We build assembly and packing machines and keep them running under fixed-price service contracts. We need an enclosed, servo-driven linear actuator that carries tooling along one level axis.

1. Quantity: 2,000 a year, at a middle price.
2. Stroke 400 mm. Load 30 kg, its centre up to 100 mm above the load face and within 20 mm of the face's middle.
3. Speed 500 mm/s, rated thrust 345 N, return to a point within 0.03 mm.
4. At least 8,000 km of travel before overhaul.
5. At most 700 mm long, 210 mm wide and 100 mm high, motor leads excluded. At most 8 kg, so that one fitter can place it.
6. It must take the motor that we stock: 200 W, 220 V, 3,000 rpm, 0.637 N m rated and 1.91 N m peak, no brake. It is 60 mm square and 120.5 mm long, with a 50 mm pilot, four plain 5.5 mm holes on a 70 mm circle, and a keyed shaft 14 x 30 mm. Both leads leave one side, 43 mm from the shaft's axis.
7. Our machine frames have two rows of M5 screws, 56 mm apart at 100 mm pitch, entering from below, and two 5 mm dowels 400 mm apart in one row.
8. Our tool plates have four M5 screws on 77 x 65 mm and two 5 mm dowels 77 mm apart. An overlong screw must not reach moving or sliding parts.
9. Dust and dry chips fall on it from above. There is no coolant.
10. It signals home and both ends of travel at 24 V DC, through one five-pin M12 connector.
11. If power fails at full speed and full load, it must stop without metal striking metal.
12. Greasing must need no dismantling. A sensor or the motor must be replaceable with the actuator still on the machine.

The designer's answer:

**What the load and the stocked motor demand**

At 3,000 rpm the motor must give 500 mm/s, so one turn has to move the carriage 10 mm. A toothed belt pulling the carriage directly moves it about 100 mm a turn on a 20-tooth, 5 mm pulley. It would need a reducer of about 10:1, and its stretch would work against the 0.03 mm. A ball screw of 10 mm lead does it without a reducer. A 5 mm lead stops at 250 mm/s, and a 20 mm lead halves the thrust.

With 0.9 for the screw and 0.96 for a 1:1 belt, thrust is 0.637 x 2π x 0.9 x 0.96 / 0.010 = 345 N rated and 1,036 N peak. That is the rating with nothing to spare for the drag of strip and seals, so the carriage gets slightly less.

Two cases load the structure harder than the weight. One is braking from full speed in 6.5 mm, at 0.5² / (2 x 0.0065) = 19 m/s², or 577 N on the load. The other is running into the end without power.

**Where the motor goes**

The body needs 643 mm for stroke, carriage, buffers and bearings. A motor in line makes 643 + 120.5 = 763.5 mm before any coupling, which is over the limit. Folded under the body, it breaks the 100 mm height. I fold it back beside the body, with a 40 mm belt case at the end: 683 mm in all.

A 55-tooth belt on two 20-tooth pulleys sets the shafts 87.5 mm apart. I place the motor 86 mm across and 16 mm below the screw. Level with the screw, its lead outlets would reach 52 + 43 = 95 mm, above the 90 mm load face. Lowered, they end at 79 mm.

**One rail under the screw**

Two rails beside the screw, with 52 mm blocks and the nut's 40 mm flats between them, make 144 mm. With the 60 mm motor and 15 mm for the home sensor that is 219 mm, too wide. One low 15 mm rail under the screw keeps the body at 85 mm. Two short blocks stand with 42 mm between centres, each rated 5.35 kN.

When the drive brakes a tall load, the couple is 577 N x 138 mm (load centre to screw axis) = 80 N m. With the weight at its 20 mm offset, the worse block sees about 2.2 kN.

The screw is 16 mm, rolled. With a root of about 13 mm and 603 mm of length, fixed at one end and supported at the other, it whirls near 15.1 x 10⁷ x 13 / 603² = 5,400 rpm, well above 3,000. A matched pair of 7001 bearings takes thrust both ways. The far 6000 bearing floats, so a warm screw can grow.

**Closing a slot that the carriage must pass**

A bellows catches chips in its folds and, folded to about a sixth, needs 80 mm at each end. I use a fixed steel strip, 58 x 0.15 mm, held down by magnetic strips in the side covers. The carriage lifts it over two acetal deflectors and lays it down with two sprung acetal pads. At a 60 mm bend radius the stress is 193,000 x 0.15 / (2 x 60) = 240 MPa, an easy repeated bend for hard 301 strip.

The strip passes over the middle of the carriage, so the load stands on six pads in two rows outside it. The rows hang on a bridge 38 mm long and 7 mm thick, with thinner webs beside the deflectors. I estimate 88 MPa there when braking a tall load, still to be tested. It reverses with each stroke, and 6061-T6 bears about 97 MPa of that without a notch, so the fatigue must be worked out before release and the bridge thickened if need be.

**Running into the end without power**

The limit switches trip 1 mm past the stroke and the drive brakes in 6.5 mm. The buffers, polyurethane tubes round the screw, are met at 9 mm. Load, carriage and spinning parts together hold about 8 J. Tubes 20 mm long and of 90 Shore A would take them in 7 mm, but at 2.9 kN. With the load centre 100 mm up, that is about 190 N m of pitch on the guide, which I allow about 100 N m at rest. The load face would take about 140 N m, against 58 N m in normal braking, and the bridge about 88 x 140 / 58 = 212 MPa, which is near the yield of 6061-T6.

So the tubes are 49 mm long and of 80 Shore A, a little under half as stiff. Squeezed by the same share, 49 x 7 / 20 = 17 mm, they take the 8 J at about 2.9 x 7 / 17 = 1.2 kN. That brings the guide to 190 x 1.2 / 2.9 = 79 N m and the bridge to 212 x 1.2 / 2.9 = 88 MPa, as in normal braking. It costs 29 mm of body at each end. The screw inside keeps so long a tube from bowing far. Metal would meet only after 39.5 mm of squeeze at home and 42.5 mm at the far end.

**Processes for 2,000 a year**

- Base and side covers are 6063 extrusions, because their slots, grooves and tongues run the full length. They weigh about 2.1 kg; in steel they would weigh 6.0 kg and break the mass limit. Only the underside, the seats and the holes are machined. One side cover serves both sides, turned end for end.
- The carriage is sawn from a 6061 extrusion and milled.
- End blocks and plates are milled from 6061 bar. In each block the bearing bore and the foot are cut in one set-up, which keeps the screw parallel to the rail.
- The belt cover is die-cast, with draft and cored screw wells. Caps, deflectors and pads are moulded acetal.
- Brackets, shelf and nut plate are laser-cut steel. Retainer, collar and locknut are turned, and the sealing strip is cut and punched from coil.

Motor, screw with nut, rail with blocks, bearings, seal, belt, pulleys, sensors and connector are bought.

**Tensioning the belt on a motor with plain holes**

Four M5 screws pass from the motor's relieved corners through slots in the motor plate into a sliding steel nut plate. The motor moves 5 mm toward the screw, to slip the belt on, and 2 mm away. An M3 draw screw sets 65 N in each span. Peak belt pull is 1.91 / 0.0159 = 120 N, against 2 x 65 = 130 N. That leaves the slack side only 5 N and nothing for scatter, so a higher setting has to be worked out.

**Wires that never move**

All three sensors stand still. A slotted optical sensor on the side reads a flag for home. Two magnetic switches lie in grooves of the left cover and read a magnet in the carriage. Their leads run in the profile slots to a small junction board behind the M12 socket, each with its own plug. The socket stands on the motor plate, so the belt cover comes off without wires once the outside cable is unplugged. The motor's leads go straight to the cabinet.

**Assembly and service**

Rail first, then the drive-end block with its bearings, the carriage, and the screw with its nut. The far block follows, and the nut is tightened only then, with the carriage at home, so that it centres itself on the screw. Covers, strip, caps and end plates come next, then motor and belt.

Three grease nipples on the carriage come behind one plugged hole in the left cover, at 37.5, 60 and 70 mm of stroke. A sensor change needs the belt cover off, and for the far limit also its slot cover. The motor leaves backward once its belt is slackened and taken off.

**Check against the brief**

The release of the model that follows waits for the buyer's answer on thrust and for the open points named here.

1. Quantity: the processes suit 2,000 a year. Price: not costed; to be worked out before release.
2. Stroke 400 mm: met. Load 30 kg: to be tested; block loads are within rating in normal braking, the bridge's fatigue is open.
3. Speed 500 mm/s: met. Thrust: missed by a little. The motor gives 345 N by calculation, but strip and seals take some newtons of it at the carriage; how many has to be measured. The motor has no more to give at 500 mm/s, so I ask the buyer: may the thrust at the carriage be slightly under 345 N, or the top speed slightly lower through another belt ratio? The model has the 1:1 belt and no remedy yet. Repeatability: to be tested.
4. Travel: I estimate 10,000 km for the guide; to be tested. At a steady 2.2 kN it would be 50 x (5.35 / 2.2)³ = 720 km, so the buyer must be asked for the cycle and the life worked out from it.
5. Size: 683 x 187.4 x 90 mm, met. Mass: sum of the pieces about 7.5 kg; met on paper, to be weighed.
6. Stocked motor: met (pilot 50, holes on 70, shaft 14 x 30 mm).
7. Machine frame: met (M5 at 56 x 100 mm, dowels 400 mm apart). Only the base touches it; the end plate stands 1 mm clear and the motor plate 2 mm.
8. Tool plate: met (M5 on 77 x 65 mm, dowels 77 mm apart). The M5 holes are blind, with 10 mm of thread.
9. Dust and dry chips: to be tested. The home sensor's fork opens upward and needs a shield against them, which isn't in the model yet. The enclosure is not tight against liquids.
10. Signals: met (three signals and the 24 V supply on five pins).
11. Power failure: to be tested; the buffers have 39.5 - 17 = 22.5 mm in hand by estimate.
12. Greasing and exchange: met.

Weak spots, of which the first stays open:

- The buffers' 1.2 kN is an estimate, and the guide reaches its 100 N m at 2.9 x 100 / 190 = 1.5 kN. Until a power-off stop with the load centre 100 mm up has been tested, the guide must be inspected after each such stop. Above 1.5 kN the buffers must be made softer.
- The motor leads rise beside the body. A wide tool plate must clear them.
- Without a brake, the actuator is for level use only.

design.py (build123d, millimetres) builds the pieces and their assembly, and ends with product, the parts list, where each made piece names the folder of its shop programs. Its other words: bodies: what moves as one, the first standing still; joins: how the copies of a body hold; joints: a tree, each at 0 in the pose drawn; couples: gears, screws, belts and cables; cables: drawn only; order: each copy with the way it comes from, and how far; show: about six seconds of the product at work; stands: false if it is held, hung or bolted down; mounted: what a wall, door or bench holds; bends: pressed aside as the other moves; in_place: wound, tied or threaded where it sits; carries: the load of its use; yearly: how many are made in a year; spec: the ratings, loads, sizes and flows of such a product; drives: what moves each axis; tools: tool points with their payload; unit: two parts of one bought reducer or screw; tolerances: datums, sizes and fits that matter, by piece. Part 1 of 3:

FILE: design.py
"""Enclosed ball screw linear module, 85 wide, 400 stroke, with a 200 W servo motor folded back.

x runs across toward the motor, y along the body (0 at the motor plate, the body toward -y), z up from the mounting face.
"""
import math

from build123d import *


# ---------------------------------------------------------------- main sizes
STROKE = 400
LEAD = 10
BODY_W = 85
BODY_L = 643  # from the motor plate, with the end plate
BODY_H = 73
BODY_R = 1.5
AXIS_Z = 52  # height of the ball screw
HOME_Y = -113.5  # middle of the carriage at home
END_PLATE_T = 6
END_PLATE_Z = 1  # its lower edge stands clear of the machine, so that only the base seats there
FAR_Y = END_PLATE_T - BODY_L
MID_Y = FAR_Y / 2
PROFILE_L = -FAR_Y - 0.6  # the sawn profiles stay clear of both plates

# ISO metric coarse threads: pitch, clearance hole, counterbore, countersink
PITCH = {2: 0.4, 3: 0.5, 4: 0.7, 5: 0.8, 6: 1}
CLEAR = {3: 3.4, 4: 4.5, 5: 5.5}
CBORE_D, CBORE_DEEP = 9.5, 5.5  # for ISO 4762 M5
M3_SHORT, M3_CASE, M3_DEEP, M4_DEEP, M4_LONG, M5_SHORT, M5_DEEP = 6, 6.5, 7, 8.5, 9.5, 12, 13  # threads of the blind holes
CSINK = {3: 6.8, 4: 9}  # for ISO 10642
DOWEL_D, DOWEL_L, DOWEL_DEEP, REAM_STOCK = 4, 16, 9, 0.2  # ISO 2338 m6
DOWEL_TIGHT, DOWEL_SLOT_L = 3.98, 5  # each pair is pressed into one piece and meets an H7 hole and a slot in the other
LEAD_IN = 0.5

# ---------------------------------------------------------------- base
SEAT_Z = 8  # rail seat
SHOULDER_W, SHOULDER_Z = 3, 10.5
LEDGE_X, LEDGE_Z = 21.5, 11  # the end blocks stand on two ledges
CHANNEL_X, CHANNEL_Z = 10.5, 3.5
WALL_X, WALL_Z = 34.5, 20.5
TONGUE_X, TONGUE_Z = 39.5, 29.5  # the side covers lap this tongue
TSLOT_Z, TSLOT_OPEN, TSLOT_LIP, TSLOT_W, TSLOT_SIDE, TSLOT_DEEP = 13, 5.2, 1.8, 11, 4, 6.3  # profile slot 5
MOUNT_HOLES, MOUNT_DEEP = [(x, 100 * k - 250) for x in (-28, 28) for k in range(6)], 7  # M5, to the machine; blind, so that no screw reaches the carriage
MOUNT_DOWELS, MOUNT_DOWEL_D = [(28, -200), (28, 200)], 5  # H7

# ---------------------------------------------------------------- side covers and sealing strip
SLOT_W = 49
LIP_Z = 69
BAND_Z, BAND_DEEP = (29, 50), 1.5
GROOVE_Z, GROOVE_D, GROOVE_MOUTH, GROOVE_DEEP = (53.5, 59), 4.25, 3.05, 4.85  # C-slots for 4 mm magnetic switches, one for each limit
GROOVE_X = BODY_W / 2 - GROOVE_DEEP + GROOVE_D / 2
RIB_X, RIB_Z = 36.5, (50.2, 62.3)  # behind the C-slots
SIDE_SCREW_Y, SIDE_SCREW_Z = [125 * k for k in range(-2, 3)], 25
STRIP_W, STRIP_T = 58, 0.15
REBATE_W = STRIP_W + 1
LAND_Z = BODY_H - 0.3  # the strip lies here
MAGNET_X, MAGNET_TOP, MAGNET_FOOT, MAGNET_T = 27.2, 2.4, 3, 1.5
CREST_Y, CREST_Z, WAVE_R, WAVE_ANGLE = 1, 84.5, 60, 24  # the arch that the strip takes by itself between deflectors and pads
WAVE_STRAIGHT = (CREST_Z - LAND_Z - 2 * WAVE_R * (1 - math.cos(math.radians(WAVE_ANGLE)))) / math.sin(math.radians(WAVE_ANGLE))
WAVE_FOOT = CREST_Y + 2 * WAVE_R * math.sin(math.radians(WAVE_ANGLE)) + WAVE_STRAIGHT * math.cos(math.radians(WAVE_ANGLE))
TAB_W, TAB_Z, TAB_R, TAB_SHOULDER, TAB_NOTCH_R = 47, 62.5, 1, 1.5, 0.3  # the strip's far end turns down under the end plate
CLAMP_H, CLAMP_T, CLAMP_X = 8, 1.5, 17
CLAMP_HOLES = [(x, TAB_Z + CLAMP_H / 2) for x in (-CLAMP_X, CLAMP_X)]
# its drive end lies flat on a shelf in the belt case, where it is drawn to length by its eye and clamped through two slots
TAIL_Y, TAIL_EYE_Y, TAIL_CLAMP_Y, TAKE_UP = 31, 27, 19, 3
TAIL_SCREWS = [(x, TAIL_CLAMP_Y) for x in (-CLAMP_X, CLAMP_X)]
SHELF_T, SHELF_SEAT, SHELF_FORK, SHELF_FORK_Y = 3, 12, 24, 9  # forked over the pulley
SHELF_Z, SHELF_SCREWS = LAND_Z - SHELF_T, [(x, -SHELF_SEAT / 2) for x in (-CLAMP_X, CLAMP_X)]

# ---------------------------------------------------------------- profile rail 15 x 12.5 with short flanged blocks
RAIL_L, RAIL_W, RAIL_H, RAIL_WAIST, RAIL_HEAD, RAIL_SINK = 586, 15, 12.5, 11.5, 7.5, 5.3
RAIL_HOLES = [(0, 60 * k - 270) for k in range(10)]
GUIDE_H, GUIDE_GAP, GUIDE_W, GUIDE_BODY, GUIDE_FLANGE, GUIDE_L, GUIDE_STEEL, GUIDE_X = 24, 4.5, 52, 33, 7, 40, 23, 20.5
GUIDE_Y, GUIDE_PLAY = 21, 0.2
GUIDE_TOP = SEAT_Z + GUIDE_H
GUIDE_PORT_Y, GUIDE_PORT_D, GUIDE_BOSS_D = 16, 2, 8  # each block takes its grease from the top, through one end cap

# ---------------------------------------------------------------- ball screw 16 x 10 and its bearings
SCREW_D, SCREW_L = 16, 603
JOURNAL_D, JOURNAL_L, LOCK_THREAD_L, LOCK_PITCH = 12, 33, 11, 1
END_D, DRIVE_END_L, FAR_END_L = 10, 26, 11
FAR_END_D = END_D + 0.01  # k5 in the bearing's bore
CLIP_GROOVE_D, CLIP_GROOVE_W = 9.6, 1.1  # DIN 471 10 x 1
NUT_D, NUT_L, NUT_FLANGE_D, NUT_FLANGE_T, NUT_FLAT, NUT_PCD = 28, 57, 48, 10, 40, 38  # DIN 69051 form B
NUT_HOLES = [(NUT_PCD / 2 * math.cos(math.radians(a)), NUT_PCD / 2 * math.sin(math.radians(a))) for a in (0, 45, 135, 180, 225, 315)]
NUT_PORT_ANGLE, NUT_PORT_D, NUT_OIL_D = 202.5, 2.5, 3  # the flange's oil hole, opened to its seat
NUT_PORT = (NUT_PCD / 2 * math.cos(math.radians(NUT_PORT_ANGLE)), NUT_PCD / 2 * math.sin(math.radians(NUT_PORT_ANGLE)))
FIXED_D, FLOAT_D, BEARING_W = 28, 26, 8  # 7001 and 6000
SEAL_OD, SEAL_W = 24, 5  # DIN 3760 A
COLLAR_D, COLLAR_L, COLLAR_CHAMFER = 15, 7, 0.3
LOCKNUT_AF, LOCKNUT_L, LOCKNUT_FACE_D = 20, 8, 19.5

# ---------------------------------------------------------------- end blocks, retainer and buffers
BLOCK_L = 24
BLOCK_PLAY = 0.4
BLOCK_FOOT_SCREWS = [(x, y) for x in (-30, 30) for y in (-6, 6)]
BLOCK_FOOT_DOWELS = [(25, 0), (-25, 0)]
BLOCK_FACE_SCREWS = [(x, z) for x in (-28, 28) for z in (33, 55)]
BLOCK_FACE_DOWELS = [(28, 44), (-28, 44)]
BLOCK_SIDE_Z = 65.4
BLOCK_Y = -MID_Y - BLOCK_L / 2  # from the middle of the base
FIXED_DEEP, FLOAT_DEEP = 18, 14
SHOULDER_Y = FIXED_DEEP - BLOCK_L - 2 * BEARING_W
RETAINER_D, RETAINER_T, RETAINER_FLAT, RETAINER_CHAMFER = 49, 4, 40, 0.4
RETAINER_GAP = 1  # seat, spigot and a matched pair of rings can take 0.8 of it, so the spigot always lands first
RETAINER_RELIEF_D, RETAINER_RELIEF = 23, 1  # clear of the inner ring and the cage
RETAINER_SPIGOT_D, RETAINER_SPIGOT = FIXED_D - 0.05, FIXED_DEEP - 2 * BEARING_W + RETAINER_GAP
RETAINER_HOLES = [(x, z) for x in (-13.2, 13.2) for z in (-13.2, 13.2)]
PASSAGE_D = 18  # round the screw
# Polyurethane, 80 Shore A. A buffer is met 9 past the stroke, after the drive has braked from the limit. Without power it takes
# the 8 J of 30 kg at 500 mm/s in 17 mm, at 1.2 kN; metal meets only after 39.5 at home and 42.5 at the far end.
BUFFER_D, BUFFER_L, BUFFER_SEAT_D, BUFFER_SUNK = 26, 49, 26.2, 1.5

# ---------------------------------------------------------------- carriage
CARRIAGE_W, CARRIAGE_L, CARRIAGE_R = 89, 88, 10
PAD_X, PAD_W, PAD_L, PAD_PITCH = 38.5, 8, 21.5, 32
PAD_Z, DECK_Z, WING_Z = 90, 86, 74
PADS = [(x, k * PAD_PITCH) for x in (-PAD_X, PAD_X) for k in (-1, 0, 1)]
PAYLOAD_HOLES = [(x, y) for x in (-PAD_X, PAD_X) for y in (-32.5, 32.5)]  # M5
PAYLOAD_DEEP = 10  # blind, so that no screw reaches a side cover
PAYLOAD_DOWELS, PAYLOAD_DOWEL_D = [(-PAD_X, 0), (PAD_X, 0)], 5  # H7
PAYLOAD_DOWEL_DEEP, PAYLOAD_VENT_D = 7, 2.5
LID_SCREWS = [(x, y) for x in (-PAD_X, PAD_X) for y in (-PAD_PITCH / 2, PAD_PITCH / 2)]
LID_T, LID_PLAY = 2, 0.25
STEM_W, STEM_L, FOOT_W, FOOT_Z, FOOT_LIP = 47, 66, 55, 62, 1.5  # shorter than the wings, to leave room for the buffers
TUNNEL_W, TUNNEL_R, BRIDGE_Y, BRIDGE_Z, RAMP_Z, RAMP_SEAT_W = 60, 3.5, 19, 81, 71, 36  # the strip's way over the body
WEB_Y, WEB_Z, WING_R = 27, 77.5, 2  # each wing hangs on the bridge and on a web beside each deflector
TUNNEL_STEPS = [(TUNNEL_W, BRIDGE_Y, WEB_Z), (TUNNEL_W, WEB_Y, RAMP_Z), (RAMP_SEAT_W, BRIDGE_Y, RAMP_Z)]  # width, back wall and floor
BUFFER_ROOM_D, BUFFER_ROOM_DEEP = 33, 5
NUT_BORE_D, NUT_BORE_L = NUT_D + 0.5, NUT_L - NUT_FLANGE_T + 1  # the nut centres itself on the screw before its flange is tightened
GUIDE_SCREWS = [(x, y) for x in (-GUIDE_X, GUIDE_X) for y in (-GUIDE_Y, GUIDE_Y)]

# Grease: a nipple of its own leads to the nut and to each guide block, sealed by an O-ring at the joint.
# They stand behind the left cover's plug at 37.5, 60 and 70 mm of the stroke.
NIPPLE_THREAD, NIPPLE_THREAD_L, NIPPLE_DEEP, NIPPLE_AF, NIPPLE_H = 4, 4, 5.5, 5, 2.5
GREASE_D, GUIDE_GREASE_Z, NUT_GREASE_Y = NIPPLE_THREAD - PITCH[NIPPLE_THREAD], 35, -27.5
GUIDE_PORTS = [(0, end * (GUIDE_Y - GUIDE_PORT_Y)) for end in (-1, 1)]
GREASE_WAYS = [(NUT_PORT[0], NUT_GREASE_Y, AXIS_Z + NUT_PORT[1]), *[(x, y, GUIDE_GREASE_Z) for x, y in GUIDE_PORTS]]  # where each cross hole turns
ORING_BORE, ORING_CORD, ORING_SEAT_D, ORING_SEAT_DEEP = 2.5, 1.5, 5.6, 1.15
PLUG_HOLE, PLUG_HEAD, PLUG_DEEP, PLUG_AT = 16, 20, 9, 65
PLUG_Y, PLUG_Z = HOME_Y - PLUG_AT - MID_Y, sum(BAND_Z) / 2

# end caps
CAP_L, CAP_LAND, CAP_FALL = 16, 2, 1.5
CAP_Z, CAP_TOP = BODY_H + 0.6, DECK_Z + LID_T
CAP_WALL, CAP_ROOT, CAP_ARCH_Z, CAP_RIB = 1.5, 2, BODY_H + 1.8, 1.1
CAP_SCREW_X, CAP_SCREW_Z, CAP_ACCESS_D = 35, 80, 6
DRAFT = 0.75
CAP_SEAT_Y = CAP_ROOT + (CAP_SCREW_Z - CAP_Z) * math.tan(math.radians(DRAFT))
PRESSER_W, PRESSER_L, PRESSER_H, PRESSER_WALL, PRESSER_FLOOR, PRESSER_R = 54, 11.4, 5, 1.5, 1.85, 25
PRESSER_Y, PRESSER_Z = 8.2, LAND_Z + STRIP_T
SPRING_X, SPRING_D, SPRING_WIRE, SPRING_COILS, SPRING_FITTED, SPRING_FREE = 18, 5, 0.5, 6, 11, 16  # 5 N each
SPRING_Z = PRESSER_Z + PRESSER_FLOOR
SPIGOT_D, SPIGOT_H, CUP_D, CUP_WALL, MOULD_R = 3.6, 1.5, 5.4, 0.9, 0.5

# deflectors
RAMP_W, RAMP_L, RAMP_R, RAMP_WALL, RAMP_RIB = RAMP_SEAT_W - 0.4, STEM_L / 2 - BRIDGE_Y - 0.5, TUNNEL_R, 2, 1.2
RAMP_SCREW_Y, RAMP_WELL_D = 5.1, 6.2  # one screw holds it, and its seat keeps it from turning

# ---------------------------------------------------------------- flag and sensors
SHEET_T, BEND_R = 1.5, 1
FLAG_BASE_L, FLAG_L, FLAG_OUT, FLAG_R = 60, 50, 10, 1.5
FLAG_TOP, FLAG_STEP_Z, FLAG_KNEE_Z, FLAG_TIP_Z, FLAG_SCREW_Y = 85, 75, 70.5, 53, 22
HOLDER_L, HOLDER_T, HOLDER_Z, HOLDER_NOTCH, HOLDER_SCREW_Y = 39, 3, (8, 50), (4, 19), (-14.5, -2)
FORK_T, FORK_OUT = 6.5, 11.7
FORK_Z, FORK_SCREW_Y, FORK_SCREW_Z, FORK_EAR_T, FORK_GAP, FORK_ARM = (41, 50, 59), 9.5, 45, 3, 3, 2
# The limits are magnetic switches that lie flush in the left cover's C-slots and are set from outside
LIMIT_D, LIMIT_NECK, LIMIT_BACK, LIMIT_SOLE, LIMIT_NOSE, LIMIT_TAIL, LIMIT_SCREW_Y, LIMIT_TIP_D = 4, 2.7, 2.4, 1.4, 6, 18, 12, 1.5
TRIP_D, TRIP_L, TRIP_X, TRIP_SUNK, TRIP_HOLE = 6, 20, -23, 1, 6.1  # the magnet in the carriage; a switch is tripped while it lies beside it
TRIP_Z, TRIP_Y = sum(GROOVE_Z) / 2, STEM_L / 2 - TRIP_SUNK - TRIP_L / 2
LIMIT_PAST = 1
LIMIT_Y = [HOME_Y + TRIP_Y + TRIP_L / 2 + LIMIT_PAST, HOME_Y - STROKE + TRIP_Y - TRIP_L / 2 - LIMIT_PAST]
SLOT_COVER_L = 481  # keeps the far limit's lead in its slot
LEAD_D, LEAD_X, HOME_LEAD_Z = 2.5, -39.2, TSLOT_Z + 2.5  # the leads run in the slots to the belt case

# ---------------------------------------------------------------- belt drive
MOTOR_X = 86
BELT_PITCH, BELT_TEETH, BELT_W, PULLEY_TEETH = 5, 55, 15, 20  # HTD 5M
CENTRES = (BELT_TEETH - PULLEY_TEETH) * BELT_PITCH / 2
MOTOR_Z = AXIS_Z - math.sqrt(CENTRES**2 - MOTOR_X**2)
PULLEY_OD, PULLEY_FACE, PULLEY_FLANGE_D, PULLEY_FLANGE_T, PULLEY_HUB_D, PULLEY_HUB_L = 30.69, 17, 36, 1, 26, 7
PULLEY_L = PULLEY_HUB_L + PULLEY_FACE + 2 * PULLEY_FLANGE_T
BELT_Y = SHOULDER_Y + JOURNAL_L + PULLEY_FLANGE_T + PULLEY_FACE / 2
SCREW_KEY, MOTOR_KEY = (3, 16, 1.8, 1.4, 0.2), (5, 20, 3, 2.3, 0.3)  # DIN 6885 A: width, length, depth in shaft and in hub, chamfer
SCREW_KEY_Y, MOTOR_KEY_Y, SET_SCREW_L = 27.5, 15, 4

CASE_PLAY = 0.3
PLATE_W, PLATE_T, PLATE_R = MOTOR_X + BODY_W - 2 * CASE_PLAY, 10, 2
PLATE_Z = (2, 80)
PLATE_H, PLATE_MID = PLATE_Z[1] - PLATE_Z[0], (MOTOR_X / 2, sum(PLATE_Z) / 2)
LOCKNUT_HOLE_D, MOTOR_SLOT_W = 25, 50.2
WINDOW_W, WINDOW_H, WINDOW_Z = 61, 5.5, BODY_H - 2.25  # strip and shelf pass through
LEAD_NOTCHES, NOTCH_DEEP, NOTCH_R = [(HOME_LEAD_Z, 5.5), (TRIP_Z, 11)], 5, 2.6  # middle and height; the leads are laid in from the side
POCKET_W, POCKET_Z, POCKET_DEEP, POCKET_R, TAB_RELIEF = 53, 60.5, 3.8, 3, 0.4  # room for the far strip clamp
END_POCKET_TOP, TAB_RELIEF_TOP = BODY_H - 1.7, BODY_H + POCKET_R + 1

# The motor is screwed to a nut plate that slides in a pocket. A draw screw pulls it out until a span of the belt rings at 190 Hz (65 N)
SLACKEN, TENSION = 5, 2  # travel toward the ball screw and away from it
SLIDE, SLIDE_X = SLACKEN + TENSION, (TENSION - SLACKEN) / 2
NUT_PLATE_W, NUT_PLATE_T, NUT_PLATE_R, NUT_PLATE_HOLE, NUT_PLATE_SUNK = 60, 6, 6, 40, 5
NUT_POCKET_W, NUT_POCKET_R, NUT_PLATE_Y = NUT_PLATE_W + 0.6, 5.5, PLATE_T - NUT_PLATE_SUNK
DRAW_X, DRAW_ROOM, DRAW_ROOM_R = MOTOR_X + 37, 9, 1.6  # the face that the screw's head bears on, and the room for the head

CASE_L, CASE_WALL, CASE_FACE, CASE_R = 40, 1.5, 1.8, 2
CASE_DRAFT, CORE_DRAFT, CHEEK_TAPER = 1, 1.5, 5
CHEEK_H = PLATE_H - 6
CASE_SCREWS = [(PLATE_MID[0] + x, PLATE_MID[1] + z) for x in (-81, 81) for z in (-33, 33)]
WELL_D, WELL_FLOOR = 6.4, 2.5

# ---------------------------------------------------------------- sensor socket: it stays on the motor plate when the belt cover comes off
SOCKET_X, SOCKET_Z = -15.5, 18
SOCKET_PORT_D, SOCKET_SUNK, SOCKET_PANEL, SOCKET_HOLE = 22, 4, 2, 16.2
SOCKET_PINS = [(-1.945, 1.945), (1.945, 1.945), (1.945, -1.945), (-1.945, -1.945), (0, 0)]  # 1 to 5 of IEC 61076-2-101, A coded
SOCKET_TAIL, SOCKET_PIN_D, SOCKET_PIN_L = 15, 1, 4.5
BRACKET_W, BRACKET_NOSE, BRACKET_WEB, BRACKET_FOOT, BRACKET_R = 22, 12, 14, 29, 1.5
BRACKET_H = CASE_L - SOCKET_SUNK - PLATE_T
BRACKET_HOLES = [(-6, 24), (6, 24)]
BRACKET_SCREWS = [(SOCKET_X + y, SOCKET_Z + x) for x, y in BRACKET_HOLES]

# A junction board on the socket's pins gives each sensor a plug of its own; its sizes are taken from the socket's axis, with y downward
BOARD_T = 1.6
STANDOFF_M, STANDOFF_PITCH, STANDOFF_L, STANDOFF_STUD, STANDOFF_AF, STANDOFF_DEPTH = 3, 0.5, 8, 6, 5.5, 6
BOARD_CORNERS = [(6, 6, 1), (-14, 6, 1), (-21, -1, 1), (-21, -33, 1), (-7, -33, 1), (-7, -6, 1), (6, -6, 1)]
BOARD_SCREW, BOARD_SCREW_D, BOARD_PIN_D, BOARD_HEADER_D = (-16, -5), 3.2, SOCKET_PIN_D + 0.2, 0.75
HEADERS = [(-15, -15 - 7 * k) for k in range(3)]  # home, near limit, far limit
STANDOFF_AT = (SOCKET_X + BOARD_SCREW[0], SOCKET_Z - BOARD_SCREW[1])
PH_PITCH, PH_L, PH_W, PH_H, PH_MATED, PH_WALL, PH_FLOOR, PH_OFFSET, PH_KEY = 2, 7.9, 4.5, 6, 8, 0.5, 1.5, -0.55, 3  # JST PH, three ways
PH_PIN, PH_TAIL, PH_GRIP, PH_PINS = 0.5, 3.4, 0.06, [(k * PH_PITCH, 0) for k in (-1, 0, 1)]

# ---------------------------------------------------------------- servo motor, 60 frame: pilot 50, four 5.5 holes on a 70 circle, shaft 14 x 30
MOTOR_W, MOTOR_FLANGE_T, MOTOR_FLANGE_R, MOTOR_RELIEF = 60, 8.5, 5, 20
MOTOR_BACK, MOTOR_L = 117.5, 120.5
MOTOR_SEAMS = (0, 1.5, MOTOR_FLANGE_T, 92, 97.5, MOTOR_BACK)
MOTOR_PILOT_D, MOTOR_PILOT_L, MOTOR_PCD, MOTOR_SHAFT_D, MOTOR_SHAFT_L = 50, 3, 70, 14, 30
MOTOR_BOLTS = [(MOTOR_PCD / 2 * math.cos(math.radians(a)), MOTOR_PCD / 2 * math.sin(math.radians(a))) for a in (45, 135, 225, 315)]
POWER_LEAD_Y, ENCODER_LEAD_Y, OUTLET_D, OUTLET_Z = -54, -103.5, 7, 43
ROTOR = [(MOTOR_SHAFT_D / 2, -20), (16, -20), (16, -80), (5, -80), (5, -106), (15, -106), (15, -108)]  # magnets and code disc
MOTOR_RATED, MOTOR_PEAK, MOTOR_RPM, EFFICIENCY = 0.637, 1.91, 3000, 0.9 * 0.96

LOW = (Align.CENTER, Align.CENTER, Align.MIN)
HIGH = (Align.CENTER, Align.CENTER, Align.MAX)
UP, DOWN, RIGHT, LEFT, DRIVE, FAR = (0, 0, 1), (0, 0, -1), (1, 0, 0), (-1, 0, 0), (0, 1, 0), (0, -1, 0)


# ================================================================ helpers
def facing(at, out):
    """A place on a face whose normal is out."""
    return Location(Plane(origin=at, x_dir=DRIVE if out[0] else RIGHT, z_dir=out))


def rounded_polygon(corners):
    """A sketch through corners (u, v, radius)."""
    with BuildSketch() as outline:
        Polygon(*[corner[:2] for corner in corners], align=None)
        for radius in sorted({r for _, _, r in corners if r}):
            spots = [(u, v) for u, v, r in corners if r == radius]
            fillet([p for p in outline.vertices() if any(math.dist((p.X, p.Y), spot) < 1e-4 for spot in spots)], radius)
    return outline.sketch


def mirrored(half):
    """The left half of an outline, from its right half."""
    return [(-u, v, r) for u, v, r in reversed(half)]


def tapped(places, size, deep):
    """Blind tapped holes, drilled three pitches deeper than the thread."""
    with Locations(*places):
        Hole(size / 2, deep)
        Hole((size - PITCH[size]) / 2, deep + 3 * PITCH[size])


def reamed(places, d, deep):
    """Blind dowel holes, drilled a little smaller and deeper."""
    with Locations(*places):
        Hole(d / 2, deep)
        Hole((round(d) - REAM_STOCK) / 2, deep + 1)


def bored(place, d, deep):
    """A seat with its lead-in chamfer."""
    with Locations(place):
        CounterSinkHole(d / 2, d / 2 + LEAD_IN, deep, 90)


# ================================================================ frame
def base_corners(stock=0):
    """The base's section; with stock on its machined faces it is the extrusion."""
    side, cut = BODY_W / 2, 0.4 if stock else 0
    floor = TSLOT_W / 2 - (TSLOT_DEEP - TSLOT_SIDE)
    slot = [(side, TSLOT_OPEN / 2), (side - TSLOT_LIP, TSLOT_OPEN / 2), (side - TSLOT_LIP, TSLOT_W / 2), (side - TSLOT_SIDE, TSLOT_W / 2), (side - TSLOT_DEEP, floor)]
    wall = [(side, -stock, cut), *[(x, TSLOT_Z - z, 0.4) for x, z in slot], *[(x, TSLOT_Z + z, 0.4) for x, z in reversed(slot)],
            (side, WALL_Z, 0.4), (TONGUE_X, WALL_Z, 0.4), (TONGUE_X, TONGUE_Z, 0.5), (WALL_X, TONGUE_Z, 0.5), (WALL_X, LEDGE_Z + stock, cut),
            (LEDGE_X, LEDGE_Z + stock, cut), (LEDGE_X, CHANNEL_Z, 1), (CHANNEL_X, CHANNEL_Z, 1)]
    middle = [(RAIL_W / 2 + SHOULDER_W, SHOULDER_Z, 0.5), (RAIL_W / 2 - stock, SHOULDER_Z, cut), (RAIL_W / 2 - stock, SEAT_Z + stock, cut),
              (-CHANNEL_X, SEAT_Z + stock, cut)]
    return wall + middle + mirrored(wall)


BASE_BLOCK_SCREWS = [(x, end * BLOCK_Y + y) for end in (1, -1) for x, y in BLOCK_FOOT_SCREWS]
BASE_BLOCK_DOWELS = [(x, end * BLOCK_Y + y) for end in (1, -1) for x, y in BLOCK_FOOT_DOWELS]


def make_base():
    with BuildPart() as base:
        with BuildSketch(Plane.XZ):
            add(rounded_polygon(base_corners()))
        extrude(amount=PROFILE_L / 2, both=True)
        with Locations(*RAIL_HOLES):
            Hole(4 / 2)
        tapped([facing((x, y, 0), DOWN) for x, y in MOUNT_HOLES], 5, MOUNT_DEEP)
        with Locations(*MOUNT_DOWELS):
            Hole(MOUNT_DOWEL_D / 2)
        with Locations(*BASE_BLOCK_DOWELS):
            Hole(DOWEL_TIGHT / 2)
        with Locations(*[facing((x, y, 0), DOWN) for x, y in BASE_BLOCK_SCREWS]):
            CounterBoreHole(CLEAR[5] / 2, CBORE_D / 2, CBORE_DEEP, LEDGE_Z)
        with Locations(*[facing((side * TONGUE_X, y, SIDE_SCREW_Z), (side, 0, 0)) for side in (1, -1) for y in SIDE_SCREW_Y]):
            Hole(3 / 2, TONGUE_X - WALL_X)
    return base.part


def side_cover_corners(grooves=()):
    """The cover's section; grooves are further corners in the outer face, above the band."""
    side, (low, high) = BODY_W / 2, BAND_Z
    return [(TONGUE_X, WALL_Z + 0.2, 0.5), (side, WALL_Z + 0.2, 0.4), (side, low - 0.5, 0.4), (side - BAND_DEEP, low, 0.5),
            (side - BAND_DEEP, high, 0.5), (side, high + 0.5, 0.4), *grooves, (side, BODY_H, BODY_R), (REBATE_W / 2, BODY_H, 0), (REBATE_W / 2, LAND_Z, 0),
            (MAGNET_X + MAGNET_TOP / 2, LAND_Z, 0), (MAGNET_X + MAGNET_FOOT / 2, LAND_Z - MAGNET_T, 0),
            (MAGNET_X - MAGNET_FOOT / 2, LAND_Z - MAGNET_T, 0), (MAGNET_X - MAGNET_TOP / 2, LAND_Z, 0),
            (SLOT_W / 2, LAND_Z, 0.4), (SLOT_W / 2, LIP_Z, 1.5), (TONGUE_X, LIP_Z, 0.5),
            (TONGUE_X, RIB_Z[1], 0.5), (RIB_X, RIB_Z[1], 2), (RIB_X, RIB_Z[0], 2), (TONGUE_X, RIB_Z[0], 0.5)]


SIDE_SCREWS = [(y, SIDE_SCREW_Z) for y in SIDE_SCREW_Y] + [(y, BLOCK_SIDE_Z) for y in (-BLOCK_Y, BLOCK_Y)]


def make_side_cover():
    """Drawn as the right cover; turned end for end it is the left one, with its grease hole near home. On the right the hole stays plugged."""
    with BuildPart() as cover:
        with BuildSketch(Plane.XZ):
            add(rounded_polygon(side_cover_corners()))
            with Locations(*[(GROOVE_X, z) for z in GROOVE_Z]):
                Circle(GROOVE_D / 2, mode=Mode.SUBTRACT)
                Rectangle(GROOVE_DEEP, GROOVE_MOUTH, align=(Align.MIN, Align.CENTER), mode=Mode.SUBTRACT)
        extrude(amount=PROFILE_L / 2, both=True)
        with Locations(*[facing((BODY_W / 2, y, z), RIGHT) for y, z in SIDE_SCREWS]):
            CounterSinkHole(CLEAR[3] / 2, CSINK[3] / 2, BODY_W / 2 - TONGUE_X, 90)
        with Locations(facing((BODY_W / 2, -PLUG_Y, PLUG_Z), RIGHT)):
            Hole(PLUG_HOLE / 2, BODY_W / 2 - TONGUE_X)
    return cover.part


def make_magnetic_strip():
    with BuildPart() as magnet:
        with BuildSketch(Plane.XZ):
            Polygon((-MAGNET_FOOT / 2 + 0.04, -MAGNET_T), (MAGNET_FOOT / 2 - 0.04, -MAGNET_T), (MAGNET_TOP / 2 - 0.04, 0), (-MAGNET_TOP / 2 + 0.04, 0), align=None)
        extrude(amount=PROFILE_L / 2, both=True)
    return magnet.part


def strip_line(lift):
    """The strip's underside from the far tab to the tail, or the line that lies lift above it."""
    crest, trough = WAVE_R + lift, WAVE_R - lift
    with BuildLine() as path:
        leg = Line((FAR_Y - lift, TAB_Z), (FAR_Y - lift, LAND_Z - TAB_R))
        leg = JernArc(leg @ 1, leg % 1, TAB_R + lift, -90)
        leg = Line(leg @ 1, (HOME_Y - WAVE_FOOT, LAND_Z + lift))
        leg = JernArc(leg @ 1, leg % 1, trough, WAVE_ANGLE)
        leg = Line(leg @ 1, leg @ 1 + (leg % 1) * WAVE_STRAIGHT)
        leg = JernArc(leg @ 1, leg % 1, crest, -WAVE_ANGLE)
        leg = Line(leg @ 1, (HOME_Y + CREST_Y, CREST_Z + lift))
        leg = JernArc(leg @ 1, leg % 1, crest, -WAVE_ANGLE)
        leg = Line(leg @ 1, leg @ 1 + (leg % 1) * WAVE_STRAIGHT)
        leg = JernArc(leg @ 1, leg % 1, trough, WAVE_ANGLE)
        Line(leg @ 1, (TAIL_Y, LAND_Z + lift))
    return path.edges()


def make_sealing_strip():
    """Drawn as it lies with the carriage at home; the wave is elastic and travels with the carriage."""
    with BuildPart() as strip:
        with BuildSketch(Plane.YZ):
            with BuildLine():
                add(strip_line(0) + strip_line(STRIP_T))
                Line((FAR_Y, TAB_Z), (FAR_Y - STRIP_T, TAB_Z))
                Line((TAIL_Y, LAND_Z), (TAIL_Y, LAND_Z + STRIP_T))
            make_face()
        extrude(amount=STRIP_W / 2, both=True)
        with BuildSketch():
            with Locations(*[(side * (TAB_W + STRIP_W) / 2, FAR_Y) for side in (1, -1)]):
                RectangleRounded(STRIP_W, 2 * TAB_SHOULDER, TAB_NOTCH_R)
            with Locations(*TAIL_SCREWS):
                SlotCenterToCenter(2 * TAKE_UP, CLEAR[3], rotation=90)
            with Locations((0, TAIL_EYE_Y)):
                Circle(CLEAR[3] / 2)
        extrude(amount=BODY_H, mode=Mode.SUBTRACT)
        with Locations(*[facing((x, FAR_Y, z), DRIVE) for x, z in CLAMP_HOLES]):
            Hole(CLEAR[3] / 2)
    return strip.part


def make_strip_clamp():
    with BuildPart() as clamp:
        with BuildSketch():
            RectangleRounded(TAB_W, CLAMP_H, 2)
            with GridLocations(2 * CLAMP_X, 0, 2, 1):
                Circle(CLEAR[3] / 2, mode=Mode.SUBTRACT)
        extrude(amount=CLAMP_T)
    return clamp.part


def clamp_shelf_outline():
    tip = TAIL_CLAMP_Y + CLAMP_H / 2 + 1
    half = [(TAB_W / 2, 0.3 - SHELF_SEAT, 1), (TAB_W / 2, tip, 2), (SHELF_FORK / 2, tip, 2), (SHELF_FORK / 2, SHELF_FORK_Y, 2)]
    return rounded_polygon(half + mirrored(half))


def make_clamp_shelf():
    with BuildPart() as shelf:
        extrude(clamp_shelf_outline(), amount=SHELF_T)
        with Locations(*[(x, y, SHELF_T) for x, y in SHELF_SCREWS]):
            CounterSinkHole(CLEAR[3] / 2, CSINK[3] / 2, SHELF_T, 90)
        with Locations(*TAIL_SCREWS):
            Hole(3 / 2)
    return shelf.part


def block_corners():
    """Both end blocks have an ear for each side cover; their tongue closes the slot and carries the strip."""
    foot, tongue = WALL_X - BLOCK_PLAY, TAB_W / 2 + 0.3
    step, shoulder = RIB_Z[1] + 0.2, LIP_Z - 0.7
    half = [(foot, LEDGE_Z, 0), (foot, step, 3.2), (TONGUE_X, step, 1), (TONGUE_X, shoulder, 1), (tongue, shoulder, 3.2), (tongue, LAND_Z, 0)]
    return half + mirrored(half)


def end_block():
    """What both end blocks share; the outer face looks to +y."""
    with BuildPart() as block:
        with BuildSketch(Plane.XZ):
            add(rounded_polygon(block_corners()))
        extrude(amount=BLOCK_L / 2, both=True)
        tapped([facing((x, y, LEDGE_Z), DOWN) for x, y in BLOCK_FOOT_SCREWS], 5, M5_SHORT)
        reamed([facing((*BLOCK_FOOT_DOWELS[0], LEDGE_Z), DOWN)], DOWEL_D, DOWEL_DEEP)
        with BuildSketch(Plane.XY.offset(LEDGE_Z)):
            with Locations(BLOCK_FOOT_DOWELS[1]):
                SlotOverall(DOWEL_SLOT_L, DOWEL_D)
        extrude(amount=DOWEL_DEEP, mode=Mode.SUBTRACT)
        tapped([facing((side * TONGUE_X, 0, BLOCK_SIDE_Z), (side, 0, 0)) for side in (1, -1)], 3, M3_DEEP)
    return block.part


def make_bearing_block():
    with BuildPart() as block:
        add(end_block())
        bored(facing((0, -BLOCK_L / 2, AXIS_Z), FAR), FIXED_D, FIXED_DEEP)
        bored(facing((0, BLOCK_L / 2, AXIS_Z), DRIVE), SEAL_OD, BLOCK_L)
        tapped([facing((x, -BLOCK_L / 2, AXIS_Z + z), FAR) for x, z in RETAINER_HOLES], 4, M4_LONG)
        tapped([facing((x, BLOCK_L / 2, z), DRIVE) for x, z in BLOCK_FACE_SCREWS], 5, M5_DEEP)
        reamed([facing((x, BLOCK_L / 2, z), DRIVE) for x, z in BLOCK_FACE_DOWELS], DOWEL_TIGHT, DOWEL_DEEP)
        with Locations((0, BLOCK_L / 2, SHELF_Z)):  # seat of the clamp shelf
            Box(BODY_W, 2 * SHELF_SEAT, SHELF_T, align=LOW, mode=Mode.SUBTRACT)
        tapped([(x, BLOCK_L / 2 + y, SHELF_Z) for x, y in SHELF_SCREWS], 3, M3_SHORT)
    return block.part


def make_support_block():
    with BuildPart() as block:
        add(end_block())
        fillet(block.faces().sort_by(Axis.Y)[-1].edges().sort_by(Axis.Z)[-1], TAB_R)
        tapped([facing((x, BLOCK_L / 2, z), DRIVE) for x, z in CLAMP_HOLES], 3, M3_SHORT)
        bored(facing((0, BLOCK_L / 2, AXIS_Z), DRIVE), FLOAT_D, FLOAT_DEEP)
        with Locations(facing((0, -BLOCK_L / 2, AXIS_Z), FAR)):
            CounterBoreHole(PASSAGE_D / 2, BUFFER_SEAT_D / 2, BUFFER_SUNK)
        tapped([facing((x, BLOCK_L / 2, z), DRIVE) for x, z in BLOCK_FACE_SCREWS], 4, M4_DEEP)
    return block.part


def make_retainer():
    """Its spigot, toward +z, presses the outer rings home while the flange stands clear of the block."""
    with BuildPart() as retainer:
        with BuildSketch():
            Circle(RETAINER_D / 2)
            Rectangle(RETAINER_D + 1, RETAINER_FLAT, mode=Mode.INTERSECT)
        extrude(amount=-RETAINER_T)
        Cylinder(RETAINER_SPIGOT_D / 2, RETAINER_SPIGOT, align=LOW)
        chamfer(retainer.faces().sort_by(Axis.Z)[-1].edges(), RETAINER_CHAMFER)
        with Locations((0, 0, RETAINER_SPIGOT)):
            CounterBoreHole(PASSAGE_D / 2, RETAINER_RELIEF_D / 2, RETAINER_RELIEF)
        with Locations(facing((0, 0, -RETAINER_T), DOWN)):
            Hole(BUFFER_SEAT_D / 2, BUFFER_SUNK)
        with Locations(*[facing((x, y, -RETAINER_T), DOWN) for x, y in RETAINER_HOLES]):
            CounterSinkHole(CLEAR[4] / 2, CSINK[4] / 2, RETAINER_T, 90)
    return retainer.part


def make_buffer():
    with BuildPart() as buffer:
        Cylinder(BUFFER_D / 2, BUFFER_L, align=LOW)
        Hole(PASSAGE_D / 2)
    return buffer.part


def end_plate_corners():
    half = [(BODY_W / 2, END_PLATE_Z, 0), (BODY_W / 2, BODY_H, BODY_R)]
    return half + mirrored(half)


def make_end_plate():
    with BuildPart() as plate:
        with BuildSketch(Plane.XZ):
            add(rounded_polygon(end_plate_corners()))
        extrude(amount=END_PLATE_T)
        for top, deep in ((END_POCKET_TOP, POCKET_DEEP), (TAB_RELIEF_TOP, TAB_RELIEF)):
            with BuildSketch(Plane.XZ):
                with Locations((0, (POCKET_Z + top) / 2)):
                    RectangleRounded(POCKET_W, top - POCKET_Z, POCKET_R)
            extrude(amount=deep, mode=Mode.SUBTRACT)
        with Locations(*[facing((x, -END_PLATE_T, z), FAR) for x, z in BLOCK_FACE_SCREWS]):
            CounterSinkHole(CLEAR[4] / 2, CSINK[4] / 2, END_PLATE_T, 90)
    return plate.part


def make_motor_plate():
    front = Plane.XZ.offset(-PLATE_T)
    slots = (MOTOR_X + SLIDE_X, MOTOR_Z)
    with BuildPart() as plate:
        with BuildSketch(front):
            with Locations(PLATE_MID):
                RectangleRounded(PLATE_W, PLATE_H, PLATE_R)
            with Locations((0, AXIS_Z)):
                Circle(LOCKNUT_HOLE_D / 2, mode=Mode.SUBTRACT)
            with Locations((0, WINDOW_Z)):
                SlotOverall(WINDOW_W, WINDOW_H, mode=Mode.SUBTRACT)
            for z, high in LEAD_NOTCHES:
                with Locations((PLATE_MID[0] - PLATE_W / 2, z)):
                    RectangleRounded(2 * NOTCH_DEEP, high, NOTCH_R, mode=Mode.SUBTRACT)
            with Locations(BLOCK_FACE_DOWELS[0]):
                Circle(DOWEL_D / 2, mode=Mode.SUBTRACT)
            with Locations(BLOCK_FACE_DOWELS[1]):
                SlotOverall(DOWEL_SLOT_L, DOWEL_D, mode=Mode.SUBTRACT)
            with Locations(slots):
                SlotCenterToCenter(SLIDE, MOTOR_SLOT_W, mode=Mode.SUBTRACT)
                with Locations(*MOTOR_BOLTS):
                    SlotCenterToCenter(SLIDE, CLEAR[5], mode=Mode.SUBTRACT)
        extrude(amount=PLATE_T)
        with BuildSketch(front):  # pocket of the nut plate, and the draw screw's notch
            with Locations(slots):
                RectangleRounded(NUT_POCKET_W + SLIDE, NUT_POCKET_W, NUT_POCKET_R)
            with Locations((DRAW_X, MOTOR_Z)):
                Rectangle(2 * DRAW_ROOM, CLEAR[3])
                RectangleRounded(DRAW_ROOM, DRAW_ROOM, DRAW_ROOM_R, align=(Align.MIN, Align.CENTER))
        extrude(amount=NUT_PLATE_SUNK, mode=Mode.SUBTRACT)
        with Locations(*[facing((x, PLATE_T, z), DRIVE) for x, z in BLOCK_FACE_SCREWS]):
            CounterBoreHole(CLEAR[5] / 2, CBORE_D / 2, CBORE_DEEP)
        tapped([facing((x, PLATE_T, z), DRIVE) for x, z in CASE_SCREWS + BRACKET_SCREWS], 3, M3_CASE)
        tapped([facing((STANDOFF_AT[0], PLATE_T, STANDOFF_AT[1]), DRIVE)], 3, M3_DEEP)
    return plate.part


def nut_plate_outline():
    with BuildSketch() as outline:
        RectangleRounded(NUT_PLATE_W, NUT_PLATE_W, NUT_PLATE_R)
        Circle(NUT_PLATE_HOLE / 2, mode=Mode.SUBTRACT)  # the motor's pulley passes through
    return outline.sketch


def make_nut_plate():
    with BuildPart() as plate:
        extrude(nut_plate_outline(), amount=NUT_PLATE_T)
        with Locations(*MOTOR_BOLTS):
            Hole(5 / 2)
        with Locations(facing((NUT_PLATE_W / 2, 0, NUT_PLATE_T / 2), RIGHT)):
            Hole(3 / 2, NUT_PLATE_W / 2)
    return plate.part


def make_junction_board():
    with BuildPart() as board:
        extrude(rounded_polygon(BOARD_CORNERS), amount=BOARD_T)
        with Locations(BOARD_SCREW):
            Hole(BOARD_SCREW_D / 2)
        with Locations(*SOCKET_PINS):
            Hole(BOARD_PIN_D / 2)
        with Locations(*HEADERS):
            with Locations(*PH_PINS):
                Hole(BOARD_HEADER_D / 2)
    return board.part


def make_socket_bracket():
    """Its foot lies on z = 0 and the socket on the z axis; the web stands between the board and the belt."""
    t, r, web, high = SOCKET_PANEL, BRACKET_R, BRACKET_WEB, BRACKET_H
    with BuildPart() as bracket:
        with BuildSketch(Plane.YZ):
            add(rounded_polygon([(BRACKET_FOOT, 0, 0), (BRACKET_FOOT, t, 0), (web + t, t, r), (web + t, high, r + t), (-BRACKET_NOSE, high, 0),
                                 (-BRACKET_NOSE, high - t, 0), (web, high - t, r), (web, 0, r + t)]))
        extrude(amount=BRACKET_W / 2, both=True)
        with Locations(*BRACKET_HOLES):
            Hole(CLEAR[3] / 2)
        Hole(SOCKET_HOLE / 2)
    return bracket.part


def case_plane(y):
    """A plane across the belt case that looks away from the body."""
    return Plane(facing((PLATE_MID[0], y, PLATE_MID[1]), DRIVE))


def drafted_hole(at, out, d, length, angle):
    """A cored hole that starts at d and widens toward out."""
    with Locations(facing(at, out)):
        Cone(d / 2, d / 2 + length * math.tan(math.radians(angle)), length, align=LOW, mode=Mode.SUBTRACT)


def belt_cover_skin():
    inner, lean = PLATE_W / 2 + CASE_PLAY, PLATE_T * math.tan(math.radians(CASE_DRAFT))
    with BuildPart() as skin:
        with BuildSketch(case_plane(PLATE_T)):
            RectangleRounded(2 * (inner + CASE_WALL), PLATE_H, CASE_R + 0.6)
        extrude(amount=CASE_L - PLATE_T, taper=CASE_DRAFT)
        fillet(skin.faces().sort_by(Axis.Y)[-1].edges(), CASE_R)
        for side in (1, -1):  # cheeks that lap the plate's ends
            for y, out, high in ((PLATE_T, 0, CHEEK_H), (0, lean, CHEEK_H - 2 * PLATE_T * math.tan(math.radians(CHEEK_TAPER)))):
                with BuildSketch(case_plane(y)):
                    with Locations((side * (inner + CASE_WALL / 2 + out), 0)):
                        Rectangle(CASE_WALL, high)
            loft()
        for x, z in CASE_SCREWS:
            drafted_hole((x, PLATE_T + WELL_FLOOR, z), DRIVE, WELL_D, CASE_L - PLATE_T - WELL_FLOOR, CORE_DRAFT)
    return skin.part


def belt_cover_room():
    wide, high = PLATE_W / 2 + CASE_PLAY, PLATE_H / 2 - CASE_WALL
    tower = WELL_D / 2 + CASE_WALL
    x, z = CASE_SCREWS[-1][0] - PLATE_MID[0] - tower, CASE_SCREWS[-1][1] - PLATE_MID[1] - tower
    half = [(x, -high, 2.5), (x, -z, tower), (wide, -z, 2.5), (wide, z, 2.5), (x, z, tower), (x, high, 2.5)]
    with BuildPart() as room:
        with BuildSketch(case_plane(PLATE_T)):
            add(rounded_polygon(half + mirrored(half)))
        extrude(amount=CASE_L - PLATE_T - CASE_FACE, taper=CORE_DRAFT)
        fillet(room.faces().sort_by(Axis.Y)[-1].edges(), 1)
        with Locations(facing((SOCKET_X, CASE_L, SOCKET_Z), FAR)):
            Cone(SOCKET_PORT_D / 2, SOCKET_PORT_D / 2 + 0.1, CASE_FACE, align=LOW)
        with Locations(*[facing((x, PLATE_T + WELL_FLOOR, z), FAR) for x, z in CASE_SCREWS]):
            Cone(CLEAR[3] / 2 + 0.1, CLEAR[3] / 2 + 0.25, WELL_FLOOR, align=LOW)
    return room.part


def make_belt_cover():
    with BuildPart() as cover:
        add(belt_cover_skin())
        add(belt_cover_room(), mode=Mode.SUBTRACT)
    return cover.part


# ================================================================ carriage
def carriage_corners(stock=0):
    """The carriage's section; with stock, and its rails at full height, it is the extrusion."""
    top, cut = (PAD_Z + stock, 0.4) if stock else (DECK_Z, 0)
    half = [(GUIDE_W / 2 - stock, GUIDE_TOP - stock, cut), (GUIDE_W / 2 - stock, GUIDE_TOP - FOOT_LIP, cut), (FOOT_W / 2, GUIDE_TOP - FOOT_LIP, 0.4),
            (FOOT_W / 2, FOOT_Z, 1), (STEM_W / 2, FOOT_Z, 1), (STEM_W / 2, WING_Z, WING_R), (CARRIAGE_W / 2, WING_Z, 0.5),
            (CARRIAGE_W / 2, top, cut), (TUNNEL_W / 2, top, cut), (TUNNEL_W / 2, BRIDGE_Z, 1)]
    loose = [(u + GUIDE_PLAY * (k < 2), v, r) for k, (u, v, r) in enumerate(half)]  # the blocks bear on the right lip only
    return half + mirrored(loose)


RAMP_SCREWS = [(0, end * (BRIDGE_Y + RAMP_SCREW_Y)) for end in (1, -1)]

def make_carriage_body():
    with BuildPart() as body:
        with BuildSketch(Plane.XZ):
            add(rounded_polygon(carriage_corners()))
            with Locations((0, AXIS_Z)):
                Circle(PASSAGE_D / 2, mode=Mode.SUBTRACT)
        extrude(amount=CARRIAGE_L / 2, both=True)
        with Locations(*[(x, y, DECK_Z) for x, y in PADS]):
            Box(PAD_W, PAD_L, PAD_Z - DECK_Z, align=LOW)
        for wide, back, floor in TUNNEL_STEPS:  # down under the strip, to the seats of the deflectors
            with BuildSketch(Plane.XY.offset(floor)):
                with GridLocations(0, 2 * back + CARRIAGE_L, 1, 2):
                    RectangleRounded(wide, CARRIAGE_L, TUNNEL_R)
            extrude(amount=PAD_Z - floor, mode=Mode.SUBTRACT)
        with BuildSketch():  # the stem's ends
            with GridLocations(0, STEM_L + CARRIAGE_L, 1, 2):
                Rectangle(TUNNEL_W, CARRIAGE_L)
        extrude(amount=RAMP_Z, mode=Mode.SUBTRACT)
        tapped([(x, y, PAD_Z) for x, y in PAYLOAD_HOLES], 5, PAYLOAD_DEEP)
        tapped([(x, y, DECK_Z) for x, y in LID_SCREWS], 3, M3_DEEP)
        reamed([(x, y, PAD_Z) for x, y in PAYLOAD_DOWELS], PAYLOAD_DOWEL_D, PAYLOAD_DOWEL_DEEP)
        with Locations(*[(x, y, PAD_Z - PAYLOAD_DOWEL_DEEP - 1) for x, y in PAYLOAD_DOWELS]):  # the drill's point runs into a vent
            CounterSinkHole(PAYLOAD_VENT_D / 2, (PAYLOAD_DOWEL_D - REAM_STOCK) / 2, PAD_Z - PAYLOAD_DOWEL_DEEP - 1 - WING_Z, 140)
        tapped([(x, y, RAMP_Z) for x, y in RAMP_SCREWS], 3, M3_SHORT)
        tapped([facing((x, y, GUIDE_TOP), DOWN) for x, y in GUIDE_SCREWS], 4, M4_DEEP)
        bored(facing((0, -STEM_L / 2, AXIS_Z), FAR), NUT_BORE_D, NUT_BORE_L)
        tapped([facing((x, -STEM_L / 2, AXIS_Z + z), FAR) for x, z in NUT_HOLES], 5, M5_SHORT)
        with Locations(facing((0, STEM_L / 2, AXIS_Z), DRIVE)):
            Hole(BUFFER_ROOM_D / 2, BUFFER_ROOM_DEEP)
        with Locations(facing((TRIP_X, STEM_L / 2, TRIP_Z), DRIVE)):
            Hole(TRIP_HOLE / 2, TRIP_SUNK + TRIP_L)
        tapped([facing((x, end * CARRIAGE_L / 2, CAP_SCREW_Z), (0, end, 0)) for end in (1, -1) for x in (-CAP_SCREW_X, CAP_SCREW_X)], 3, M3_DEEP)
        tapped([facing((-CARRIAGE_W / 2, y, CAP_SCREW_Z), LEFT) for y in (-FLAG_SCREW_Y, FLAG_SCREW_Y)], 3, M3_SHORT)
        for x, y, z in GREASE_WAYS:  # in from each nipple
            with Locations(facing((-FOOT_W / 2, y, z), LEFT)):
                CounterBoreHole(GREASE_D / 2, NIPPLE_THREAD / 2, NIPPLE_DEEP, FOOT_W / 2 + x + GREASE_D / 2)
        with Locations(*[facing((x, y, GUIDE_TOP), DOWN) for x, y in GUIDE_PORTS]):  # on to the guide blocks
            Hole(GUIDE_PORT_D / 2, GUIDE_GREASE_Z - GUIDE_TOP)
        with Locations(facing((NUT_PORT[0], -STEM_L / 2, AXIS_Z + NUT_PORT[1]), FAR)):  # on to the nut
            CounterBoreHole(NUT_PORT_D / 2, ORING_SEAT_D / 2, ORING_SEAT_DEEP, STEM_L / 2 + NUT_GREASE_Y)
    return body.part


def make_carriage_cover():
    with BuildPart() as lid:
        with BuildSketch():
            Rectangle(CARRIAGE_W, CARRIAGE_L)
            with Locations(*PADS):
                Rectangle(PAD_W + 2 * LID_PLAY, PAD_L + 2 * LID_PLAY, mode=Mode.SUBTRACT)
            with Locations(*LID_SCREWS):
                Circle(CLEAR[3] / 2, mode=Mode.SUBTRACT)
        extrude(amount=LID_T)
    return lid.part


def cap_roof(drop):
    """All that lies under the cap's sloping top, or drop below it."""
    with BuildPart() as roof:
        with BuildSketch(Plane.YZ):
            Polygon((0, CAP_Z), (CAP_L, CAP_Z), (CAP_L, CAP_TOP - CAP_FALL - drop), (CAP_LAND, CAP_TOP - drop), (0, CAP_TOP - drop), align=None)
        extrude(amount=CARRIAGE_W, both=True)
    return roof.part


def end_cap_skin():
    with BuildPart() as skin:
        with BuildSketch(Plane.XY.offset(CAP_Z)):
            RectangleRounded(CARRIAGE_W, 2 * CAP_L, CARRIAGE_R)
        extrude(amount=CAP_TOP - CAP_Z + 1, taper=DRAFT)
        add(cap_roof(0), mode=Mode.INTERSECT)
    return skin.part


def end_cap_room():
    half = [(CARRIAGE_W / 2 - CAP_WALL, CAP_ROOT, 0.8), (CARRIAGE_W / 2 - CAP_WALL, CAP_L - CAP_WALL, CARRIAGE_R - CAP_WALL)]
    seat = SPRING_Z + SPRING_FITTED
    with BuildPart() as room:
        with BuildSketch(Plane.XY.offset(CAP_Z)):
            add(rounded_polygon(half + mirrored(half)))
        extrude(amount=CAP_TOP - CAP_Z, taper=DRAFT)
        add(cap_roof(CAP_WALL), mode=Mode.INTERSECT)
        fillet(room.faces().sort_by(Axis.Z)[-1].edges(), MOULD_R)
        with BuildSketch(Plane.XY.offset(CAP_Z)):  # the strip passes under the root wall
            Rectangle(TUNNEL_W, 2 * CAP_ROOT, align=(Align.CENTER, Align.MIN))
        extrude(amount=CAP_ARCH_Z - CAP_Z)
        for side in (1, -1):
            with BuildSketch(Plane.XY.offset(CAP_ARCH_Z)):  # ribs that guide the pad
                with Locations((side * (PRESSER_W / 2 + 0.3 + CAP_RIB / 2), CAP_L / 2)):
                    Rectangle(CAP_RIB - 0.2, CAP_L)
            extrude(amount=CAP_TOP - CAP_ARCH_Z, taper=-DRAFT, mode=Mode.SUBTRACT)
            with Locations((side * SPRING_X, PRESSER_Y, seat - SPIGOT_H)):  # a cup for the spring
                Cone(CUP_D / 2 + CUP_WALL, CUP_D / 2 + CUP_WALL + 0.1, 2 * SPIGOT_H, align=LOW, mode=Mode.SUBTRACT)
                Cone(CUP_D / 2 + 0.05, CUP_D / 2, SPIGOT_H, align=LOW)
    return room.part


def end_cap_pins(d, start, length):
    """The screw holes in the root wall, or the driver's holes in the tip."""
    with BuildPart() as pins:
        with Locations(*[facing((x, start, CAP_SCREW_Z), DRIVE) for x in (-CAP_SCREW_X, CAP_SCREW_X)]):
            Cylinder(d / 2, length, align=LOW)
    return pins.part


def make_end_cap():
    """Its root face, at y = 0, lies on the carriage's end."""
    with BuildPart() as cap:
        add(end_cap_skin())
        add(end_cap_room(), mode=Mode.SUBTRACT)
        add(end_cap_pins(CLEAR[3], 0, CAP_ROOT + 1), mode=Mode.SUBTRACT)
        add(end_cap_pins(CAP_ACCESS_D, CAP_L / 2, CAP_L), mode=Mode.SUBTRACT)
    return cap.part


def hold_down_skin():
    with BuildPart() as skin:
        with BuildSketch(Plane.XY.offset(PRESSER_H)):
            RectangleRounded(PRESSER_W, PRESSER_L, 2)
        extrude(amount=-PRESSER_H, taper=DRAFT)
        with BuildSketch(Plane.YZ):  # the sole curves up where the strip comes down from the deflector
            with Locations((0, PRESSER_R)):
                Circle(PRESSER_R)
            Rectangle(PRESSER_L, PRESSER_R, align=(Align.MIN, Align.MIN))
        extrude(amount=PRESSER_W, both=True, mode=Mode.INTERSECT)
    return skin.part


def make_hold_down_pad():
    with BuildPart() as pad:
        add(hold_down_skin())
        with BuildSketch(Plane.XY.offset(PRESSER_H)):
            RectangleRounded(PRESSER_W - 2 * PRESSER_WALL, PRESSER_L - 2 * PRESSER_WALL, 0.8)
        extrude(amount=PRESSER_FLOOR - PRESSER_H, taper=DRAFT, mode=Mode.SUBTRACT)
        fillet(pad.edges(Select.LAST).group_by(Axis.Z)[0], MOULD_R)
        with Locations(*[(x, 0, PRESSER_FLOOR) for x in (-SPRING_X, SPRING_X)]):
            Cone(SPIGOT_D / 2, SPIGOT_D / 2 - 0.2, SPIGOT_H, align=LOW)
    return pad.part


def make_pad_spring():
    with BuildPart() as spring:
        Cylinder(SPRING_D / 2, SPRING_FITTED, align=LOW)
        Hole(SPRING_D / 2 - SPRING_WIRE)
    return spring.part


def ramp_roof(drop):
    """All that lies under the deflector's crown, or drop below it."""
    with BuildPart() as roof:
        with BuildSketch(Plane.YZ):
            with Locations((CREST_Y - BRIDGE_Y, CREST_Z - RAMP_Z - WAVE_R)):
                Circle(WAVE_R - drop)
        extrude(amount=RAMP_W, both=True)
    return roof.part


def deflector_skin():
    with BuildPart() as skin:
        with BuildSketch():
            half = [(RAMP_W / 2, 0, RAMP_R), (RAMP_W / 2, RAMP_L, 1)]
            add(rounded_polygon(half + mirrored(half)))
        extrude(amount=RAMP_L, taper=DRAFT)
        add(ramp_roof(0), mode=Mode.INTERSECT)
        with BuildSketch(Plane.XY.offset(RAMP_WALL)):  # the screw's well runs out toward the tip
            with Locations((0, RAMP_SCREW_Y + RAMP_L / 2)):
                SlotCenterToCenter(RAMP_L, RAMP_WELL_D, rotation=90)
        extrude(amount=RAMP_L, taper=-DRAFT, mode=Mode.SUBTRACT)
    return skin.part


def deflector_room():
    boss, side, tip = RAMP_WELL_D / 2 + RAMP_RIB, RAMP_W / 2 - RAMP_WALL, RAMP_L - RAMP_WALL
    half = [(boss, RAMP_WALL, 1), (side, RAMP_WALL, RAMP_R - RAMP_WALL), (side, tip, 1), (boss, tip, 1)]
    with BuildPart() as room:
        with BuildSketch():
            add(rounded_polygon(half))
        extrude(amount=CREST_Z - RAMP_Z, taper=DRAFT)
        mirror(about=Plane.YZ)
        add(ramp_roof(RAMP_WALL), mode=Mode.INTERSECT)
        fillet([edge for edge in room.edges() if edge.bounding_box().min.Z > MOULD_R], MOULD_R)
        with Locations((0, RAMP_SCREW_Y)):
            Cylinder(CLEAR[3] / 2, RAMP_WALL, align=LOW)
    return room.part


def make_deflector():
    with BuildPart() as ramp:
        add(deflector_skin())
        add(deflector_room(), mode=Mode.SUBTRACT)
    return ramp.part


def make_flag():
    """Its base lies on x = 0; the blade hangs in the home sensor's fork."""
    t, r = SHEET_T, BEND_R
    with BuildPart() as flag:
        with BuildSketch(Plane.XZ):
            add(rounded_polygon([(0, FLAG_TOP, 0), (-t, FLAG_TOP, 0), (-t, FLAG_KNEE_Z, r), (-FLAG_OUT, FLAG_KNEE_Z, r + t), (-FLAG_OUT, FLAG_TIP_Z, 0),
                                 (t - FLAG_OUT, FLAG_TIP_Z, 0), (t - FLAG_OUT, FLAG_KNEE_Z - t, r), (0, FLAG_KNEE_Z - t, r + t)]))
        extrude(amount=FLAG_L / 2, both=True)
        fillet(flag.edges().filter_by(Axis.X).group_by(Axis.Z)[0], FLAG_R)
        with BuildSketch(Plane.YZ):
            with Locations((0, (FLAG_TOP + FLAG_STEP_Z) / 2)):
                RectangleRounded(FLAG_BASE_L, FLAG_TOP - FLAG_STEP_Z, FLAG_R)
        extrude(amount=-t)
        with Locations(*[facing((-t, y, CAP_SCREW_Z), LEFT) for y in (-FLAG_SCREW_Y, FLAG_SCREW_Y)]):
            Hole(CLEAR[3] / 2, t)
    return flag.part
